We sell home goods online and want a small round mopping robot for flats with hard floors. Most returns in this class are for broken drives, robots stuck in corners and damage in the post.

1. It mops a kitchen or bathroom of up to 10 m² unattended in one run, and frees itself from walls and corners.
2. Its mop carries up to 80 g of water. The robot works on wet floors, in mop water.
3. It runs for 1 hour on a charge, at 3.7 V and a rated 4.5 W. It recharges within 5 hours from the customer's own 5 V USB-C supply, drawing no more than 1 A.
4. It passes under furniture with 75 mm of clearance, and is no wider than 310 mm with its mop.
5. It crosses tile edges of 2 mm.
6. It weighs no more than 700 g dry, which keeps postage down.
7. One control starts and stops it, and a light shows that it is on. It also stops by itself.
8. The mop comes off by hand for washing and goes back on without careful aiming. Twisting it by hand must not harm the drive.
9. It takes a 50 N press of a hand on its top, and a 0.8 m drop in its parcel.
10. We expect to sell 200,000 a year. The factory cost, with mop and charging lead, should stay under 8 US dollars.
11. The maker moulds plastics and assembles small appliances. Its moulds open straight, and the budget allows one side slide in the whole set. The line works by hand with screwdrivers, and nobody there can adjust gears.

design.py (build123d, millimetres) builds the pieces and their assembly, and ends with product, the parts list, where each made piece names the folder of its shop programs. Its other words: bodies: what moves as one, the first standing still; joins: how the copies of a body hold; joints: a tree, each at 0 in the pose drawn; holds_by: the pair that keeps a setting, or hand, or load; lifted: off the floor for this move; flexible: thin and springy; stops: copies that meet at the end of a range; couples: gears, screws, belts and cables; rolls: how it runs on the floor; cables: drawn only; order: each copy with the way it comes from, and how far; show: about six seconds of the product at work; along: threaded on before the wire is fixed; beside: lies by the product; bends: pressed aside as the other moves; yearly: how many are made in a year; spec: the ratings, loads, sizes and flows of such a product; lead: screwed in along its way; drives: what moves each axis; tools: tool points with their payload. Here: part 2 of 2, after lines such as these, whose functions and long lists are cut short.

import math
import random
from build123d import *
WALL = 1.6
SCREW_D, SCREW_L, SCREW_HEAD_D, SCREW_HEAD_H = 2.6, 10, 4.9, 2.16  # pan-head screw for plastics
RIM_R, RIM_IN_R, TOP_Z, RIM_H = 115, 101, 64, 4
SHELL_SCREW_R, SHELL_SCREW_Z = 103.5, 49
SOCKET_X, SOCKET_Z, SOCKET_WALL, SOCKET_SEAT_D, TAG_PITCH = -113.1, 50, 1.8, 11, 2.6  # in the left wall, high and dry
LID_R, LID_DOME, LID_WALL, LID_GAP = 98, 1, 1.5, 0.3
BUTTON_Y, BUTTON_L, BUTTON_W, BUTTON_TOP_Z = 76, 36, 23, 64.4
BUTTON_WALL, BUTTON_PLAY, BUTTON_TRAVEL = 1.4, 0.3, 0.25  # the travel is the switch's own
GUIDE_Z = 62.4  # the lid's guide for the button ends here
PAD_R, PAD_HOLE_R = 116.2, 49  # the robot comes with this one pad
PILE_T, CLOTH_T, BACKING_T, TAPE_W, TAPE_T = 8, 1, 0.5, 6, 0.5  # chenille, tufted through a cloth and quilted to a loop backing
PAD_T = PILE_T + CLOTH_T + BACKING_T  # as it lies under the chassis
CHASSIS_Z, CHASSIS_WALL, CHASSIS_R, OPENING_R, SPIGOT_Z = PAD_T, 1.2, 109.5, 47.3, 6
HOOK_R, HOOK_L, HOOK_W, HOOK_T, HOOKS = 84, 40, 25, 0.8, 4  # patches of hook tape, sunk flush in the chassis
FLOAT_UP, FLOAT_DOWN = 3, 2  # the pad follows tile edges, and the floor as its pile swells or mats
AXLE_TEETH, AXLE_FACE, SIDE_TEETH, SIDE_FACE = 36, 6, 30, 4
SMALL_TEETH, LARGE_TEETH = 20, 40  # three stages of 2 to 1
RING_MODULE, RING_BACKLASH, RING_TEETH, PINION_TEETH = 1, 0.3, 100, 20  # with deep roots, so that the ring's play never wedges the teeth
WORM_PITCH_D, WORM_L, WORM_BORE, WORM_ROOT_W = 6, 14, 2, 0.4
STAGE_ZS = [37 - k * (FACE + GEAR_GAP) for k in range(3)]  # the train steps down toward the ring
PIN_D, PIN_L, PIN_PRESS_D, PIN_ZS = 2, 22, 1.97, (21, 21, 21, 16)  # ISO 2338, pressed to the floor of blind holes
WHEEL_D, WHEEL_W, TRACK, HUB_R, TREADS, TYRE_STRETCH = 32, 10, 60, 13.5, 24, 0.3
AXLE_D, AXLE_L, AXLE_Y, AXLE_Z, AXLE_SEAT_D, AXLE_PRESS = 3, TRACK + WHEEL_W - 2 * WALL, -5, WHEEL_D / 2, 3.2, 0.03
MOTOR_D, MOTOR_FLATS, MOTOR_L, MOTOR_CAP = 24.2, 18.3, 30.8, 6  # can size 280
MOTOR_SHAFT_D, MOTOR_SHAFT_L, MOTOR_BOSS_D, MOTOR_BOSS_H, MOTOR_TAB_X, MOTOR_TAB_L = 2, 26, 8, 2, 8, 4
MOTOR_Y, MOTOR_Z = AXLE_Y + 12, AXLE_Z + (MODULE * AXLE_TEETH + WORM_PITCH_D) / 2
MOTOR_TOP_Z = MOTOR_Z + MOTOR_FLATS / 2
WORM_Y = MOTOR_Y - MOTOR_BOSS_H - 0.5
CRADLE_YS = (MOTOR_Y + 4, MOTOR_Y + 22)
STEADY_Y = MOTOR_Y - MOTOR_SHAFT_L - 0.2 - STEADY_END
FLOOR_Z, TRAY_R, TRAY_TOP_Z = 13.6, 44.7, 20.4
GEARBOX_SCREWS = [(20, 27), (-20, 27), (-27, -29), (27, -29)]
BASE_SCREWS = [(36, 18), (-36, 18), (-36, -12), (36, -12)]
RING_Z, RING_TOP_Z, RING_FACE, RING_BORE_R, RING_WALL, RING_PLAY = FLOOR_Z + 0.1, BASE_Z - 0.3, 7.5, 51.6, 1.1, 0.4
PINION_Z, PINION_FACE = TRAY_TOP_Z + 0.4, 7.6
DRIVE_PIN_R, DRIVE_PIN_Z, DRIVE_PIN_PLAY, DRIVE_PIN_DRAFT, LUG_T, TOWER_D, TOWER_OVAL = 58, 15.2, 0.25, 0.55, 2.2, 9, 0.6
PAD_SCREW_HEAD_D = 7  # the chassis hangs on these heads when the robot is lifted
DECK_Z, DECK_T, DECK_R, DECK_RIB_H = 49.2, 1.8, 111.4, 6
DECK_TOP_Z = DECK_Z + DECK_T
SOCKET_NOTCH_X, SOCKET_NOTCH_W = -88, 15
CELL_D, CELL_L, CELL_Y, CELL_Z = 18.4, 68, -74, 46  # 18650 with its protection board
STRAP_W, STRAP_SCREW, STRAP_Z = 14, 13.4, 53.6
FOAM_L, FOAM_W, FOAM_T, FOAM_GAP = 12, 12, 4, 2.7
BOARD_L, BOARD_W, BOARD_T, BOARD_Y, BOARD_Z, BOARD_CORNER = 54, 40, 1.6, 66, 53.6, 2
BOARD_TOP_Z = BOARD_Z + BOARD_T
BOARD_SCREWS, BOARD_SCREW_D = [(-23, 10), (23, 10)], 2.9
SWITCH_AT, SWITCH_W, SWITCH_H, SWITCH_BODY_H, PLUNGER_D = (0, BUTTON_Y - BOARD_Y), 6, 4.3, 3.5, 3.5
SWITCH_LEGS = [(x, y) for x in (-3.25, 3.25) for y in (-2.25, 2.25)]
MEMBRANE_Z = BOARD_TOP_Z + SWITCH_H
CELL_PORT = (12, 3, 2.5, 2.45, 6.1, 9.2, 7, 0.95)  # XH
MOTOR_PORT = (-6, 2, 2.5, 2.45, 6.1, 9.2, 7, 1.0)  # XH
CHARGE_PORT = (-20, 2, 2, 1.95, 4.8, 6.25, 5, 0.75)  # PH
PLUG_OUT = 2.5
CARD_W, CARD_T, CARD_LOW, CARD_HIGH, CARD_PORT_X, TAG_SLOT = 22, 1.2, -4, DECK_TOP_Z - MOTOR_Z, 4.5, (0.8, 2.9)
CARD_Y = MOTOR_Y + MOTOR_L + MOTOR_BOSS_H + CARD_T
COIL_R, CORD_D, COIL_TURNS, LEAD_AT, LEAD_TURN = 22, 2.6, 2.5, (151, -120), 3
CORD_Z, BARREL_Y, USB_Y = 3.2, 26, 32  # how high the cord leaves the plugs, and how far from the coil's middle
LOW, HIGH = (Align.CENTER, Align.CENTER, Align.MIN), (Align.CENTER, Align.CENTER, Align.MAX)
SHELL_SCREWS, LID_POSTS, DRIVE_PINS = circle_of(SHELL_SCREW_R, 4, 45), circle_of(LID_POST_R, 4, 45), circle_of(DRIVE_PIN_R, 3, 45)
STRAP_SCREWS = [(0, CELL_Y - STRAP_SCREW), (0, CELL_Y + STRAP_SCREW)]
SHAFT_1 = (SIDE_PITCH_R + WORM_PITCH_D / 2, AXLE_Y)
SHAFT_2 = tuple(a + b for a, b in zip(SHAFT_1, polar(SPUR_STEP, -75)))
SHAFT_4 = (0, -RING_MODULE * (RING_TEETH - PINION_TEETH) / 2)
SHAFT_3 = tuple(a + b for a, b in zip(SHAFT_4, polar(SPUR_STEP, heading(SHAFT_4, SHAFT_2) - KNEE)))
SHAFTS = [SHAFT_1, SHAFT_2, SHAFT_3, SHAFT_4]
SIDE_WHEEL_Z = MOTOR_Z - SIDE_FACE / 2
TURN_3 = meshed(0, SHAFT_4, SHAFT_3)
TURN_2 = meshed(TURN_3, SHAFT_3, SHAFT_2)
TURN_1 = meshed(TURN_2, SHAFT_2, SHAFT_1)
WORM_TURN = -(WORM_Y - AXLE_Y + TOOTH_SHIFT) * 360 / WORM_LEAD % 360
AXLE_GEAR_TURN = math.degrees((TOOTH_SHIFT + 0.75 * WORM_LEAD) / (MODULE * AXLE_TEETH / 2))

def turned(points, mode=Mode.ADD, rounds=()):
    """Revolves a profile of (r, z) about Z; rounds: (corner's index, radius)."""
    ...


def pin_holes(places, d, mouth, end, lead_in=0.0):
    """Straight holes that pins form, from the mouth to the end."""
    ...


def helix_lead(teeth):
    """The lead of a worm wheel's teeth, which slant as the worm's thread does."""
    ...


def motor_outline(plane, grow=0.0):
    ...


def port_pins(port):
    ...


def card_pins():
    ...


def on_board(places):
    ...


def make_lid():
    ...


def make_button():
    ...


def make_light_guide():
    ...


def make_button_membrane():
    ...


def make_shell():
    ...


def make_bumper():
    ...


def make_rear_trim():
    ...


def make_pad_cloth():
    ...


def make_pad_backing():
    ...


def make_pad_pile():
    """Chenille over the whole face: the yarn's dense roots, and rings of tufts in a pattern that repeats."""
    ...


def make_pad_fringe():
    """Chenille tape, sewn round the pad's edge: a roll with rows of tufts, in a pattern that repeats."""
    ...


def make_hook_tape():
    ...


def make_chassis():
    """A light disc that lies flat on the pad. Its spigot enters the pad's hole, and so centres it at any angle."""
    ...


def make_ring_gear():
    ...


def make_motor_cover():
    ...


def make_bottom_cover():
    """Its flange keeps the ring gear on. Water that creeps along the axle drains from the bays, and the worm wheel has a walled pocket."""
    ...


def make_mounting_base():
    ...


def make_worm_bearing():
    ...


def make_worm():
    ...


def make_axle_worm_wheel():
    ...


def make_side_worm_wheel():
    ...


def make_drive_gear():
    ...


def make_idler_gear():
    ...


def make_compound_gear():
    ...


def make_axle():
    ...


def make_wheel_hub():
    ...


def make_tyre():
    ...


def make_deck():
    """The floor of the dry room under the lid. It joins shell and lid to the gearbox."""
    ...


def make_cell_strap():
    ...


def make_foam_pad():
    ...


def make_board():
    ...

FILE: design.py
def make_motor_board():
    with BuildPart() as board:
        with BuildSketch():
            with Locations((0, (CARD_LOW + CARD_HIGH) / 2)):
                RectangleRounded(CARD_W, CARD_HIGH - CARD_LOW, 1)
            with Locations((-MOTOR_TAB_X, 0), (MOTOR_TAB_X, 0)):
                SlotOverall(TAG_SLOT[1], TAG_SLOT[0], rotation=90, mode=Mode.SUBTRACT)
            with Locations(*card_pins()):
                Circle(MOTOR_PORT[-1] / 2, mode=Mode.SUBTRACT)
        extrude(amount=CARD_T)
    return board.part


# ---------------------------------------------------------------- bought parts

def make_motor():
    with BuildPart() as motor:
        extrude(motor_outline(Plane.XY), MOTOR_CAP - MOTOR_L)
        fillet(motor.faces().sort_by(Axis.Z)[-1].edges(), 0.9)
        extrude(motor_outline(Plane.XY.offset(MOTOR_CAP - MOTOR_L), -0.5), -MOTOR_CAP)
        Cylinder(MOTOR_BOSS_D / 2, MOTOR_BOSS_H, align=LOW)
        Cylinder(MOTOR_SHAFT_D / 2 + 0.02, 2 * MOTOR_BOSS_H + 2, mode=Mode.SUBTRACT)
        with Locations((0, 0, -MOTOR_L)):
            Cylinder(MOTOR_BOSS_D / 2, MOTOR_BOSS_H, align=HIGH)
        with Locations((-MOTOR_TAB_X, 0, -MOTOR_L), (MOTOR_TAB_X, 0, -MOTOR_L)):
            Box(0.4, 2.4, MOTOR_TAB_L, align=HIGH)
    return motor.part


def make_motor_shaft():
    with BuildPart() as shaft:
        with Locations((0, 0, MOTOR_SHAFT_L)):
            Cylinder(MOTOR_SHAFT_D / 2, MOTOR_SHAFT_L + MOTOR_BOSS_H + 0.9, align=HIGH)
        with Locations((0, 0, MOTOR_Y - WORM_Y)):
            Cylinder(MOTOR_SHAFT_D / 2 + 0.02, WORM_L - 4, align=LOW)  # knurled under the worm
        chamfer(shaft.edges().group_by(Axis.Z)[-1], 0.2)
    return shaft.part


def make_gear_pin():
    with BuildPart() as pin:
        Cylinder(PIN_D / 2, PIN_L, align=LOW)
        chamfer(pin.edges().filter_by(GeomType.CIRCLE), 0.2)
    return pin.part


def make_screw(washer_d=0):
    r, head = SCREW_D / 2, SCREW_HEAD_D / 2
    with BuildPart() as screw:
        turned([(0, -SCREW_L), (0.25, -SCREW_L), (r, 0.8 * SCREW_D - SCREW_L), (r, 0), (head, 0), (head, 1.25), (1.65, SCREW_HEAD_H), (0, SCREW_HEAD_H)])
        if washer_d:
            Cylinder(washer_d / 2, 0.7, align=LOW)
        with BuildSketch(Plane.XY.offset(SCREW_HEAD_H)):
            Rectangle(2.6, 0.6)
            Rectangle(0.6, 2.6)
        extrude(amount=-1.2, mode=Mode.SUBTRACT)
    return screw.part


def make_pad_screw():
    return make_screw(PAD_SCREW_HEAD_D)


def make_cell():
    with BuildPart() as cell:
        Cylinder(CELL_D / 2, CELL_L)
        chamfer(cell.edges().filter_by(GeomType.CIRCLE), 0.4)
    return cell.part


def make_charge_socket():
    with BuildPart() as socket:  # for a 3.5 x 1.35 barrel plug
        Cylinder(4, 12, align=HIGH)
        Box(8, 7.3, 24, mode=Mode.INTERSECT)
        Cylinder(5.1, 1.5, align=LOW)
        chamfer(socket.edges().group_by(Axis.Z)[-1], 0.5)
        pin_holes([(0, 0)], 3.9, 1.5, -7.5)
        with Locations((0, 0, -7.5)):
            Cylinder(0.65, 8, align=LOW)
        with Locations(*[(0, y, -12) for y in (-TAG_PITCH, 0, TAG_PITCH)]):
            Box(1.6, 0.3, 5, align=HIGH)
    return socket.part


def make_socket_nut():
    with BuildPart() as nut:
        with BuildSketch():
            RegularPolygon(5, 6, major_radius=False, rotation=30)
            Circle(4, mode=Mode.SUBTRACT)
        extrude(amount=2)
    return nut.part


def make_switch_body():
    with BuildPart() as body:
        Box(SWITCH_W, SWITCH_W, SWITCH_BODY_H, align=LOW)
        pin_holes([(0, 0)], PLUNGER_D + 0.2, SWITCH_BODY_H, SWITCH_BODY_H - 1.3)
        with Locations(*[(x, y, 1.3) for x, y in SWITCH_LEGS]):
            Box(0.6, 0.7, 4.8, align=HIGH)
    return body.part


def make_switch_plunger():
    with BuildPart() as plunger:
        with Locations((0, 0, SWITCH_H)):
            Cylinder(PLUNGER_D / 2, SWITCH_H - SWITCH_BODY_H + 0.8, align=HIGH)
        chamfer(plunger.edges().group_by(Axis.Z)[-1], 0.15)
    return plunger.part


def make_header(port):
    """A shrouded header with its mouth at the origin, open toward -Y, and a keyway in its roof."""
    _, poles, pitch, beyond, high, behind, deep, _ = port
    wide, mouth = (poles - 1) * pitch + 2 * beyond, (Align.CENTER, Align.MIN, Align.MIN)
    with BuildPart() as header:
        Box(wide, deep, high, align=mouth)
        with Locations((0, 0, 0.7)):
            Box(wide - 1.4, deep - 1.5, high - 1.4, align=mouth, mode=Mode.SUBTRACT)
            Box(1.6, deep - 1.5, high, align=mouth, mode=Mode.SUBTRACT)
        for k in range(poles):
            with Locations(((k - (poles - 1) / 2) * pitch, 0, high / 2)):
                with Locations((0, deep, 0)):
                    Box(0.5, behind - deep + 0.25, 0.5, align=(Align.CENTER, Align.MIN, Align.CENTER))
                with Locations((0, behind, 0)):
                    Box(0.5, 0.5, high / 2 + 3.2, align=HIGH)
    return header.part


def make_plug(port):
    _, poles, pitch, beyond, high, _, deep, _ = port
    wide, mouth = (poles - 1) * pitch + 2 * beyond, (Align.CENTER, Align.MIN, Align.MIN)
    with BuildPart() as plug:
        with Locations((0, -PLUG_OUT, 0.7)):
            Box(wide - 1.36, deep - 1.5 + PLUG_OUT, high - 1.4, align=mouth)
            Box(1.4, deep - 1.5 + PLUG_OUT, high - 0.7, align=mouth)
            Box(wide - 0.2, 0.8, high - 1.4, align=mouth)
    return plug.part


def make_charging_lead():
    pitch = CORD_D + 0.2
    top = CORD_Z + COIL_TURNS * pitch
    with BuildPart() as lead:
        with BuildLine() as cord:
            coil = Helix(pitch, COIL_TURNS * pitch, COIL_R, center=(0, 0, CORD_Z), lefthand=True)
            Spline((COIL_R + 3, USB_Y + 1, CORD_Z), coil @ 0, tangents=((0, -1, 0), coil % 0))
            Spline((-COIL_R, 0, top), (-COIL_R - 1, BARREL_Y + 1, CORD_Z), tangents=(coil % 1, (0, 1, 0)))
        with BuildSketch(Plane.XZ.offset(-USB_Y - 1)):
            with Locations((COIL_R + 3, CORD_Z)):
                Circle(CORD_D / 2)
        sweep(path=cord.wire())
        with Locations(Location((COIL_R + 3, USB_Y, CORD_Z), (-90, 0, 0))):
            Cone(1.8, 2.4, 6, align=LOW)
        with BuildSketch(Plane.XZ.offset(-USB_Y - 6)):
            with Locations((COIL_R + 3, CORD_Z)):
                RectangleRounded(11, 2 * CORD_Z, 2.4)
        extrude(amount=-16)
        with Locations(Location((-COIL_R - 1, BARREL_Y, CORD_Z), (-90, 0, 0))):
            Cone(1.7, 2.2, 9, align=LOW)
            with Locations(*[(0, 0, z) for z in (1.5, 4, 6.5)]):
                Cylinder(2.6, 1.4, align=LOW)
            with Locations((0, 0, 9)):
                Cylinder(CORD_Z, 14, align=LOW)
    return lead.part


def make_charging_lead_tips():
    with BuildPart() as tips:
        with BuildSketch(Plane.XZ.offset(-USB_Y - 22)):  # USB-C shell
            with Locations((COIL_R + 3, CORD_Z)):
                SlotOverall(8.25, 2.4)
                SlotOverall(7.75, 1.9, mode=Mode.SUBTRACT)
        extrude(amount=-6.65)
        with BuildSketch(Plane.XZ.offset(-BARREL_Y - 23)):  # 3.5 x 1.35 barrel
            with Locations((-COIL_R - 1, CORD_Z)):
                Circle(1.75)
                Circle(0.68, mode=Mode.SUBTRACT)
        extrude(amount=-9.5)
    return tips.part


# ---------------------------------------------------------------- assembly

def at(places, z, flip=False):
    return [Location((x, y, z), (180 if flip else 0, 0, 0)) for x, y in places]


def port_place(port):
    return Location((port[0], BOARD_Y - BOARD_W / 2, BOARD_TOP_Z))


MOTOR_PLACE = Location((0, MOTOR_Y, MOTOR_Z), (90, 0, 0))
CARD_PLACE = Location((0, CARD_Y, MOTOR_Z), (90, 0, 0))
MOTOR_PORTS = [port_place(MOTOR_PORT), CARD_PLACE * Location((CARD_PORT_X, CARD_HIGH, CARD_T), (0, 0, 180))]
AXLE_PLACE = Location((0, AXLE_Y, AXLE_Z), (0, 90, 0))
SWITCH_PLACE = Location((0, BUTTON_Y, BOARD_TOP_Z))
SOCKET_PLACE = Location((SOCKET_X, 0, SOCKET_Z), (0, -90, 90))
LEAD_PLACE = Location((*LEAD_AT, 0), (0, 0, LEAD_TURN))
WHEEL_PLACES = [Location((side * TRACK / 2, AXLE_Y, AXLE_Z), (0, side * 90, 0)) for side in (-1, 1)]

if __name__ == "__main__":
    screw, pin, tape, header, plug = make_screw(), make_gear_pin(), make_hook_tape(), make_header(MOTOR_PORT), make_plug(MOTOR_PORT)
    idler, hub, tyre, foam, pad_screw = make_idler_gear(), make_wheel_hub(), make_tyre(), make_foam_pad(), make_pad_screw()
    assembly = Compound(children=[
        Location() * make_motor_cover(),  # Motor cover-1
        Location() * make_mounting_base(),  # Mounting base-1
        Location() * make_bottom_cover(),  # Bottom cover-1
        *[place * screw for place in at(GEARBOX_SCREWS, FLOOR_Z - WALL, True)],  # Screw
        MOTOR_PLACE * make_motor(),  # Motor-1
        MOTOR_PLACE * make_motor_shaft(),  # Motor shaft-1
        CARD_PLACE * make_motor_board(),  # Motor board-1
        Location((0, sum(CRADLE_YS) / 2, MOTOR_TOP_Z + FOAM_GAP - FOAM_T)) * foam,  # Foam pad-1
        Location((0, WORM_Y, MOTOR_Z), (90, 0, WORM_TURN)) * make_worm(),  # Worm-1
        Location((0, STEADY_Y, MOTOR_Z), (-90, 0, 0)) * make_worm_bearing(),  # Worm bearing-1
        AXLE_PLACE * make_axle(),  # Axle-1
        AXLE_PLACE * Rot(0, 0, AXLE_GEAR_TURN) * make_axle_worm_wheel(),  # Axle worm wheel-1
        *[place * hub for place in WHEEL_PLACES],  # Wheel hub
        *[place * tyre for place in WHEEL_PLACES],  # Tyre
        *[Location((*shaft, z)) * pin for shaft, z in zip(SHAFTS, PIN_ZS)],  # Gear pin
        Location((*SHAFT_1, SIDE_WHEEL_Z), (0, 0, TURN_1)) * make_side_worm_wheel(),  # Side worm wheel-1
        Location((*SHAFT_1, STAGE_ZS[0]), (0, 0, TURN_1)) * make_drive_gear(),  # Drive gear-1
        Location((*SHAFT_2, STAGE_ZS[1]), (0, 0, TURN_2)) * idler,  # Idler gear-1
        Location((*SHAFT_3, STAGE_ZS[2]), (0, 0, TURN_3)) * idler,  # Idler gear-2
        Location((*SHAFT_4, PINION_Z)) * make_compound_gear(),  # Compound gear-1
        Location() * make_ring_gear(),  # Ring gear-1
        Location() * make_chassis(),  # Chassis-1
        *[Rot(0, 0, 360 * k / HOOKS) * Pos(HOOK_R, 0, CHASSIS_Z) * tape for k in range(HOOKS)],  # Hook tape
        *[place * pad_screw for place in at(DRIVE_PINS, DRIVE_PIN_Z, True)],  # Pad screw
        Location() * make_shell(),  # Shell-1
        Location() * make_bumper(),  # Bumper-1
        Location() * make_rear_trim(),  # Rear trim-1
        SOCKET_PLACE * make_charge_socket(),  # Charge socket-1
        SOCKET_PLACE * Pos(0, 0, -SOCKET_WALL) * Rot(180, 0, 0) * make_socket_nut(),  # Socket nut-1
        *[place * screw for place in at(SHELL_SCREWS, SHELL_SCREW_Z - WALL, True)],  # Screw
        Location() * make_deck(),  # Deck-1
        *[place * screw for place in at(BASE_SCREWS, DECK_TOP_Z)],  # Screw
        Location((0, BOARD_Y, BOARD_Z)) * make_board(),  # Board-1
        *[place * screw for place in at(on_board(BOARD_SCREWS), BOARD_TOP_Z)],  # Screw
        SWITCH_PLACE * make_switch_body(),  # Switch body-1
        SWITCH_PLACE * make_switch_plunger(),  # Switch plunger-1
        port_place(CELL_PORT) * make_header(CELL_PORT),  # Cell header-1
        *[place * header for place in MOTOR_PORTS],  # Motor header
        port_place(CHARGE_PORT) * make_header(CHARGE_PORT),  # Charge header-1
        port_place(CELL_PORT) * make_plug(CELL_PORT),  # Cell plug-1
        *[place * plug for place in MOTOR_PORTS],  # Motor plug
        port_place(CHARGE_PORT) * make_plug(CHARGE_PORT),  # Charge plug-1
        Location((0, CELL_Y, CELL_Z), (0, 90, 0)) * make_cell(),  # Cell-1
        Location((0, CELL_Y, STRAP_Z)) * make_cell_strap(),  # Cell strap-1
        Location((0, CELL_Y, CELL_Z + CELL_D / 2 + FOAM_GAP - FOAM_T)) * foam,  # Foam pad-2
        *[place * screw for place in at(STRAP_SCREWS, STRAP_Z + WALL)],  # Screw
        Location() * make_button(),  # Button-1
        Location() * make_light_guide(),  # Light guide-1
        Location((0, BUTTON_Y, MEMBRANE_Z)) * make_button_membrane(),  # Button membrane-1
        Location() * make_lid(),  # Lid-1
        *[place * screw for place in at(LID_POSTS, DECK_Z, True)],  # Screw
        Location() * make_pad_pile(),  # Pad pile-1
        Location((0, 0, PILE_T)) * make_pad_cloth(),  # Pad cloth-1
        Location((0, 0, PAD_T - BACKING_T)) * make_pad_backing(),  # Pad backing-1
        Location() * make_pad_fringe(),  # Pad fringe-1
        LEAD_PLACE * make_charging_lead(),  # Charging lead-1
        LEAD_PLACE * make_charging_lead_tips(),  # Charging lead tips-1
    ])


# ---------------------------------------------------------------- product

def copies(name, first, last):
    return [f"{name}-{k}" for k in range(first, last + 1)]


def made(material, finish, name):
    return {name: {"folder": name.lower().replace(" ", "_"), "material": material, "finish": finish}}


def hinge(name, moves, point, axis):
    return {"name": name, "type": "hinge", "on": "core", "moves": moves, "at": list(point), "axis": list(axis)}


def wire(colour, d, *points):
    """A lead on the core; at its ends and in the clips a point also carries its direction."""
    return {"d": d, "finish": f"{colour} plastic", "through": [["core", list(p[:3]), *([list(p[3])] if len(p) > 3 else [])] for p in points]}


def plug_end(port, pole):
    return port_pins(port)[pole][0], BOARD_Y - BOARD_W / 2 - PLUG_OUT, BOARD_TOP_Z + port[4] / 2, AHEAD


def motor_wire(colour, pole):
    """It rises from the motor board and lies in a slack loop behind the hatch."""
    x, y, end = card_pins()[pole][0], CARD_Y - CARD_T - MOTOR_PORT[4] / 2, plug_end(MOTOR_PORT, pole)
    r, z = (x - end[0]) / 2, end[2]
    return wire(colour, 1.3, (x, y, DECK_TOP_Z + PLUG_OUT, UP), (x, y - 5, z, BACK), (x, y - 8, z, BACK), (x - r, y - 8 - r, z, LEFT), (end[0], y - 8, z, AHEAD), end)


UP, DOWN, AHEAD, BACK, RIGHT, LEFT = (0, 0, 1), (0, 0, -1), (0, 1, 0), (0, -1, 0), (1, 0, 0), (-1, 0, 0)
WHITE, BLUE = "#f4f4f2 plastic", "#0c8cf2 fabric"
MOTOR = "brushed DC motor 280, 3.7 V 4.5 W, 6000 rpm at 3.5 mN m, stall 12 mN m, knurled shaft 26 long"
SWITCH = "tactile switch 6 x 6 x 4.3, through-hole, 5.1 N"  # 3 N at the ends of the button
SOCKET = "charging socket for a 3.5 x 1.35 plug, M8 x 0.75 neck, solder tags, 12 V 1 A"
LEAD = "charging lead, USB-C to 3.5 x 1.35 barrel plug, 0.5 m, 5 V 1 A"
MOTOR_RPM, MOTOR_RATED, MOTOR_STALL, WORM_EFFICIENCY = 6000, 0.0035, 0.012, 0.4

product = {
    "name": "Round mopping robot",
    "yearly": 200000,
    "pieces": {
        **made("ABS", WHITE, "Lid"),
        **made("ABS", WHITE, "Shell"),
        **made("ABS", WHITE, "Bumper"),
        **made("ABS", WHITE, "Rear trim"),
        **made("PC", "#4fb0d8 plastic", "Button"),
        **made("PC", "white plastic", "Light guide"),
        **made("ABS", WHITE, "Chassis"),
        **made("ABS", "dark grey plastic", "Mounting base"),
        **made("ABS", "dark grey plastic", "Motor cover"),
        **made("ABS", "dark grey plastic", "Bottom cover"),
        **made("ABS", "dark grey plastic", "Deck"),
        **made("ABS", "dark grey plastic", "Cell strap"),
        **made("acetal (POM)", "#eee8d5 plastic", "Ring gear"),
        **made("acetal (POM)", "#eee8d5 plastic", "Axle worm wheel"),
        **made("acetal (POM)", "#eee8d5 plastic", "Side worm wheel"),
        **made("acetal (POM)", "#eee8d5 plastic", "Drive gear"),
        **made("acetal (POM)", "#eee8d5 plastic", "Idler gear"),
        **made("acetal (POM)", "#eee8d5 plastic", "Compound gear"),
        **made("acetal (POM)", "#eee8d5 plastic", "Worm bearing"),
        **made("brass C360", "brass", "Worm"),
        **made("stainless steel 304", "stainless steel", "Axle"),
        **made("ABS", "light grey plastic", "Wheel hub"),
        **made("TPE", "black rubber", "Tyre"),
        **made("foam", "black foam", "Foam pad"),
        **made("fabric", BLUE, "Pad cloth"),
        **made("fabric", BLUE, "Pad backing"),
        **made("FR4", "green plastic", "Board"),
        **made("FR4", "green plastic", "Motor board"),
        "Button membrane": {"folder": "button_membrane", "material": "PET", "finish": "clear", "flexible": True},
        "Pad pile": {"bought": "chenille microfibre yarn, tufted 8 mm deep, 500 g/m2", "material": "fabric", "finish": BLUE, "grams": 17},
        "Hook tape": {"bought": "self-adhesive nylon hook tape, low profile, patch 40 x 25", "material": "fabric", "finish": "white fabric", "grams": 0.4},
        "Pad fringe": {"bought": "chenille microfibre fringe tape, 17 mm roll with 5 mm pile, 0.78 m", "material": "fabric", "finish": BLUE, "grams": 12},
        "Motor": {"bought": MOTOR, "material": "steel", "finish": "zinc steel", "grams": 41.5},
        "Motor shaft": {"bought": MOTOR, "material": "steel", "finish": "steel", "grams": 0.7},
        "Gear pin": {"bought": "ISO2338 2x22"},
        "Screw": {"bought": "TAPPING 2.6x10"},
        "Pad screw": {"bought": "washer-head screw for plastics 2.6 x 10, head 7, stainless A2", "material": "stainless steel 304", "finish": "stainless steel",
                      "grams": 0.7, "threads": [{"male": True, "d": SCREW_D, "pitch": -1.17, "from": [0, 0, 0], "to": [0, 0, -SCREW_L]}]},
        "Cell": {"bought": "lithium-ion battery 18650, 3.7 V 1.5 Ah, sleeved, with protection board, NTC thermistor and three leads",
                 "material": "steel", "finish": "#8a5fb0 plastic", "grams": 42},
        "Charge socket": {"bought": SOCKET, "material": "pa6, glass-filled", "finish": "black plastic", "grams": 1,
                          "threads": [{"male": True, "d": 8, "pitch": 0.75, "from": [0, 0, -12], "to": [0, 0, 0]}]},
        "Socket nut": {"bought": "panel nut M8 x 0.75", "material": "brass, nickel-plated", "finish": "nickel", "grams": 0.6,
                       "threads": [{"male": False, "d": 8, "pitch": 0.75, "from": [0, 0, 0], "to": [0, 0, 2]}]},
        "Charging lead": {"bought": LEAD, "material": "PVC", "finish": "black plastic", "grams": 9},
        "Charging lead tips": {"bought": LEAD, "material": "brass, nickel-plated", "finish": "nickel", "grams": 1},
        "Switch body": {"bought": SWITCH, "material": "pa6", "finish": "black plastic", "grams": 0.25},
        "Switch plunger": {"bought": SWITCH, "material": "pom", "finish": "grey plastic", "grams": 0.05},
        "Cell header": {"bought": "JST XH header S3B-XH-A, 3 poles, 3 A", "material": "pa6", "finish": "white plastic", "grams": 0.4},
        "Motor header": {"bought": "JST XH header S2B-XH-A, 2 poles, 3 A", "material": "pa6", "finish": "white plastic", "grams": 0.3},
        "Charge header": {"bought": "JST PH header S2B-PH-K, 2 poles, 2 A", "material": "pa6", "finish": "white plastic", "grams": 0.2},
        "Cell plug": {"bought": "JST XH plug XHP-3 with crimp contacts, 3 A", "material": "pa6", "finish": "white plastic", "grams": 0.3},
        "Motor plug": {"bought": "JST XH plug XHP-2 with crimp contacts, 3 A", "material": "pa6", "finish": "white plastic", "grams": 0.2},
        "Charge plug": {"bought": "JST PH plug PHR-2 with crimp contacts, 2 A", "material": "pa6", "finish": "white plastic", "grams": 0.1},
    },
    "bodies": {
        "core": ["Motor cover-1"],
        "rotor": ["Motor shaft-1", "Worm-1"],
        "wheel set": ["Axle-1", "Axle worm wheel-1", *copies("Wheel hub", 1, 2), *copies("Tyre", 1, 2)],
        "side wheel": ["Side worm wheel-1", "Drive gear-1"],
        "first idler": ["Idler gear-1"],
        "second idler": ["Idler gear-2"],
        "pinion": ["Compound gear-1"],
        "ring": ["Ring gear-1", *copies("Pad screw", 1, 3)],
        "pad carrier": ["Chassis-1", "Pad pile-1", "Pad cloth-1", "Pad backing-1", "Pad fringe-1", *copies("Hook tape", 1, HOOKS)],
        "button": ["Button-1", "Light guide-1", "Switch plunger-1"],
    },
    "joins": [
        ["Worm-1", "Motor shaft-1", "press"],  # on the shaft's knurl
        ["Motor board-1", "Motor-1", "solder"],
        ["Axle worm wheel-1", "Axle-1", "press"],
        *[[pin, "Motor cover-1", "press"] for pin in copies("Gear pin", 1, 4)],
        *[[f"Wheel hub-{k}", "Axle-1", "press"] for k in (1, 2)],
        *[[f"Tyre-{k}", f"Wheel hub-{k}", "press"] for k in (1, 2)],  # stretched on over the hub's bead
        ["Foam pad-1", "Mounting base-1", "glue"],  # foam pads, membrane and hook tape are self-adhesive
        ["Foam pad-2", "Cell strap-1", "glue"],
        ["Button membrane-1", "Lid-1", "glue"],
        *[[tape, "Chassis-1", "glue"] for tape in copies("Hook tape", 1, HOOKS)],
        *[["Pad backing-1", tape, "linked"] for tape in copies("Hook tape", 1, HOOKS)],  # hooks in loops; the pad peels off for washing
        ["Bumper-1", "Shell-1", "glue"],  # bumper and trim: solvent cement, located by their pegs
        ["Rear trim-1", "Shell-1", "glue"],
        ["Light guide-1", "Button-1", "glue"],
        ["Pad pile-1", "Pad cloth-1", "sew"],
        ["Pad cloth-1", "Pad backing-1", "sew"],
        ["Pad fringe-1", "Pad backing-1", "sew"],
        ["Switch body-1", "Board-1", "solder"],
        *[[f"{name} header-1", "Board-1", "solder"] for name in ("Cell", "Motor", "Charge")],
        ["Motor header-2", "Motor board-1", "solder"],
        # friction locks, unplugged by hand
        *[[f"{name} plug-{k}", f"{name} header-{k}", "press"] for name, k in (("Cell", 1), ("Motor", 1), ("Motor", 2), ("Charge", 1))],
    ],
    "joints": [
        hinge("wheels", "wheel set", (0, AXLE_Y, AXLE_Z), LEFT),
        hinge("pad", "ring", (0, 0, TRAY_TOP_Z), UP),  # also the steering axis: with the pad held, the core turns instead
        # the floor carries the pad; lifted, it hangs on its screws
        {"name": "float", "type": "slide", "on": "ring", "moves": "pad carrier", "at": [0, 0, (DRIVE_PIN_Z + RING_TOP_Z) / 2], "axis": list(UP),
         "range": [-FLOAT_DOWN, FLOAT_UP], "holds_by": "load", "lifted": True},
        hinge("motor", "rotor", (0, MOTOR_Y, MOTOR_Z), BACK),
        hinge("side worm wheel", "side wheel", (*SHAFT_1, MOTOR_Z), UP),
        hinge("idler 1", "first idler", (*SHAFT_2, STAGE_ZS[0]), UP),
        hinge("idler 2", "second idler", (*SHAFT_3, STAGE_ZS[1]), UP),
        hinge("compound gear", "pinion", (*SHAFT_4, STAGE_ZS[2]), UP),
        {"name": "button", "type": "slide", "on": "core", "moves": "button", "at": [0, BUTTON_Y, GUIDE_Z], "axis": list(DOWN), "range": [0, BUTTON_TRAVEL],
         "holds_by": ["Switch plunger-1", "Switch body-1"]},
    ],
    "stops": [{"joint": "float", "at": -FLOAT_DOWN, "between": ["Chassis-1", "Pad screw-1"]},
              {"joint": "float", "at": FLOAT_UP, "between": ["Chassis-1", "Ring gear-1"]}],
    "bends": [["Button membrane-1", "Light guide-1"]],
    "couples": [
        {"follows": "motor", "drive": "wheels", "ratio": AXLE_TEETH, "between": ["Worm-1", "Axle worm wheel-1"]},
        {"follows": "side worm wheel", "drive": "motor", "ratio": -1 / SIDE_TEETH, "between": ["Side worm wheel-1", "Worm-1"]},
        {"follows": "idler 1", "drive": "side worm wheel", "ratio": -SMALL_TEETH / LARGE_TEETH, "between": ["Idler gear-1", "Drive gear-1"]},
        {"follows": "idler 2", "drive": "idler 1", "ratio": -SMALL_TEETH / LARGE_TEETH, "between": ["Idler gear-2", "Idler gear-1"]},
        {"follows": "compound gear", "drive": "idler 2", "ratio": -SMALL_TEETH / LARGE_TEETH, "between": ["Compound gear-1", "Idler gear-2"]},
        {"follows": "pad", "drive": "compound gear", "ratio": PINION_TEETH / RING_TEETH, "between": ["Ring gear-1", "Compound gear-1"]},
    ],
    # The one motor turns the wheels at 36:1 (167 rpm, 0.28 m/s) and, through the couples, the pad at 1200:1 (5 rpm). Gears, pins and axle are greased.
    # Wet, the pad presses with 1.85 N and the tyres with 4.8 N. At a friction of 0.6 under the pad and 0.4 under the tyres, the pad drags 1.1 N
    # and reacts 9 mN m on the core, of the 24 that the tyres then hold: it runs straight until a wall makes them slip.
    # The torques are the whole motor's, stated at the wheels; in use wheels and pad share them
    "drives": [
        {"joint": "wheels", "by": ["Motor-1", "Motor shaft-1"], "rated": round(MOTOR_RATED * AXLE_TEETH * WORM_EFFICIENCY, 3),
         "peak": round(MOTOR_STALL * AXLE_TEETH * WORM_EFFICIENCY, 3), "speed": MOTOR_RPM * 6 / AXLE_TEETH},
    ],
    "rolls": {"along": list(AHEAD), "wheels": [["wheels", "Tyre-1", "Tyre-2"]], "driven_by": "wheels"},
    "beside": ["Charging lead-1", "Charging lead tips-1"],
    "tools": [{"on": "Pad pile-1", "at": [0, (PAD_R + PAD_HOLE_R) / 2, 0], "payload_kg": 0.08}],
    # Rails: the cell gives 3.7 V through the board's 2 A resettable fuse: 0.6 to 0.8 A mopping, 1.2 A at rated torque.
    # The socket gives 5 V, 0.5 A through a 0.75 A resettable fuse and a diode to the charger, which the cell's thermistor stops below 0 and above 45 deg C.
    # Motor: driven both ways by the bridge Q1 to Q4, which bears its 2.8 A stall current many times over; a 24 AWG lead with two plugs
    # reaches the motor board, whose own resettable fuse holds 1.6 A and trips by 2.8 A (1.3 and 2.3 A at 50 deg C), and so backs up the controller at a stall.
    # Socket: two 26 AWG leads. Cell: plus, minus and thermistor, 24 AWG. All leads lie on top of the deck, in its clips.
    # The button's switch and the lamps are on the board. The controller cuts the motor at a press, a lasting stall, a low cell or a charger.
    # It reads a wall as a step in the shunt's current, lets the core swing for a random 0.5 to 3 s (up to 70 degrees), and reverses; so too after 20 s with no wall.
    "cables": [
        motor_wire("black", 0),
        motor_wire("red", 1),
        *[wire(colour, 1.1, (SOCKET_X + 16.5, 0, SOCKET_Z + tag, RIGHT), (SOCKET_NOTCH_X, dy, 52.8 + tag / 3), (-70, dy, 53, RIGHT), (-50, dy + 1, 54.5),
               (-30, dy + 10, 57), (-20 - dy, 30, 57.6, AHEAD), plug_end(CHARGE_PORT, pole))
          for colour, tag, dy, pole in (("red", TAG_PITCH, 0.55, 0), ("black", 0, -0.55, 1))],
        *[wire(colour, 1.3, (CELL_L / 2, CELL_Y - dy, CELL_Z + 7.6, RIGHT), (43 + dy, CELL_Y + 9, 54, AHEAD), (29.5, dy + CELL_Y + 20, 56.2, LEFT),
               (19.5 + dy, -42, 53.6, AHEAD), (19.5 + dy, 4, 53.6, AHEAD),
               plug_end(CELL_PORT, pole)) for colour, dy, pole in (("red", -1.3, 0), ("black", 0, 1), ("white", 1.3, 2))],
    ],
    "order": [
        {"put": ["Motor cover-1"]},
        {"put": copies("Gear pin", 1, 4), "from": UP, "travel": 20},
        {"group": "motor board", "steps": [{"put": ["Motor board-1"]}, {"put": ["Motor header-2"], "from": BACK, "travel": 8}]},
        {"group": "motor", "steps": [
            {"put": ["Motor-1", "Motor shaft-1"]},
            {"put": ["Worm-1"], "from": BACK, "travel": 26},
            {"put": ["Worm bearing-1"], "from": BACK, "travel": 8},
            {"put": ["@motor board"], "from": AHEAD, "travel": 12}]},
        {"put": ["@motor"], "from": UP, "travel": 30},

        {"put": ["Side worm wheel-1"], "from": UP, "travel": 20, "lead": helix_lead(SIDE_TEETH), "at": [*SHAFT_1, MOTOR_Z]},
        {"put": ["Drive gear-1"], "from": UP, "travel": 20},
        {"put": ["Compound gear-1"], "from": UP, "travel": 25},
        {"put": ["Idler gear-2"], "from": UP, "travel": 18},
        {"put": ["Idler gear-1"], "from": UP, "travel": 15},
        {"group": "base", "steps": [{"put": ["Mounting base-1"]}, {"put": ["Foam pad-1"], "from": DOWN, "travel": 30}]},
        {"put": ["@base"], "from": UP, "travel": 40},
        {"group": "wheels", "steps": [
            {"put": ["Axle-1"]},
            {"put": ["Axle worm wheel-1"], "from": RIGHT, "travel": 40},
            {"put": ["Wheel hub-1"], "from": LEFT, "travel": 15},
            {"put": ["Wheel hub-2"], "from": RIGHT, "travel": 15},
            {"put": ["Tyre-1"], "from": LEFT, "travel": 15},
            {"put": ["Tyre-2"], "from": RIGHT, "travel": 15}]},
        {"put": ["@wheels"], "from": DOWN, "travel": 30},
        {"put": ["Ring gear-1"], "from": DOWN, "travel": 50},
        {"put": ["Bottom cover-1"], "from": DOWN, "travel": 25},
        {"put": copies("Screw", 1, 4), "from": DOWN, "travel": 25},
        {"put": ["Deck-1"], "from": UP, "travel": 25},
        {"put": copies("Screw", 9, 12), "from": UP, "travel": 20},
        {"group": "board", "steps": [
            {"put": ["Board-1"]},
            {"put": ["Switch body-1", "Switch plunger-1"], "from": UP, "travel": 10},
            {"put": ["Cell header-1", "Motor header-1", "Charge header-1"], "from": UP, "travel": 10}]},
        {"put": ["@board"], "from": UP, "travel": 15},
        {"put": copies("Screw", 13, 14), "from": UP, "travel": 20},
        {"put": ["Motor plug-2"], "from": UP, "travel": 15},
        {"put": ["Motor plug-1"], "path": [[0, -7, 0], [0, 0, 15]]},
        {"put": ["Cell-1"], "from": UP, "travel": 30},
        {"group": "strap", "steps": [{"put": ["Cell strap-1"]}, {"put": ["Foam pad-2"], "from": DOWN, "travel": 10}]},
        {"put": ["@strap"], "from": UP, "travel": 15},
        {"put": copies("Screw", 15, 16), "from": UP, "travel": 20},
        {"group": "shell", "steps": [
            {"put": ["Shell-1"]},
            {"put": ["Charge socket-1"], "from": LEFT, "travel": 20},  # it comes with its short lead, whose plug passes the hole and the nut
            {"put": ["Socket nut-1"], "from": RIGHT, "travel": 20},
            {"put": ["Bumper-1", "Rear trim-1"], "from": UP, "travel": 55}]},
        {"put": ["@shell"], "from": UP, "travel": 60},
        {"put": copies("Screw", 5, 8), "from": DOWN, "travel": 40},
        {"put": ["Charge plug-1", "Cell plug-1"], "path": [[0, -7, 0], [0, 0, 15]]},
        {"group": "button", "steps": [{"put": ["Button-1"]}, {"put": ["Light guide-1"], "from": DOWN, "travel": 12}]},
        {"group": "lid", "steps": [
            {"put": ["Lid-1"]},
            {"put": ["@button"], "from": DOWN, "travel": 15},
            {"put": ["Button membrane-1"], "from": DOWN, "travel": 12}]},
        {"put": ["@lid"], "from": UP, "travel": 20},
        {"put": copies("Screw", 17, 20), "from": DOWN, "travel": 45},
        {"group": "chassis", "steps": [{"put": ["Chassis-1"]}, {"put": copies("Hook tape", 1, HOOKS), "from": DOWN, "travel": 10}]},
        {"put": ["@chassis"], "from": DOWN, "travel": 40},
        {"put": copies("Pad screw", 1, 3), "from": DOWN, "travel": 25},
        {"group": "pad", "steps": [
            {"put": ["Pad cloth-1"]},
            {"put": ["Pad pile-1"], "from": DOWN, "travel": 10},
            {"put": ["Pad backing-1"], "from": UP, "travel": 10},
            {"put": ["Pad fringe-1"], "from": UP, "travel": 20}]},
        {"put": ["@pad"], "from": DOWN, "travel": 25},
        {"put": ["Charging lead-1", "Charging lead tips-1"], "from": UP, "travel": 20},
    ],
    "show": [
        {"move": {"button": BUTTON_TRAVEL}, "seconds": 0.3},
        {"move": {"button": 0}, "light": True, "seconds": 0.3},
        {"move": {"wheels": 3600}, "seconds": 3.6, "steady": True},
        {"move": {"wheels": 1800}, "seconds": 1.8, "steady": True},
        {"move": {"button": BUTTON_TRAVEL}, "seconds": 0.3},
        {"move": {"button": 0}, "light": False, "seconds": 0.3},
    ],
    "spec": {"grams": 550, "size": [None, None, TOP_Z + LID_DOME], "use": "indoors, on wet kitchen and bathroom floors, in mop water", "volts": 3.7, "watts": 4.5, "run_hours": 1},
}
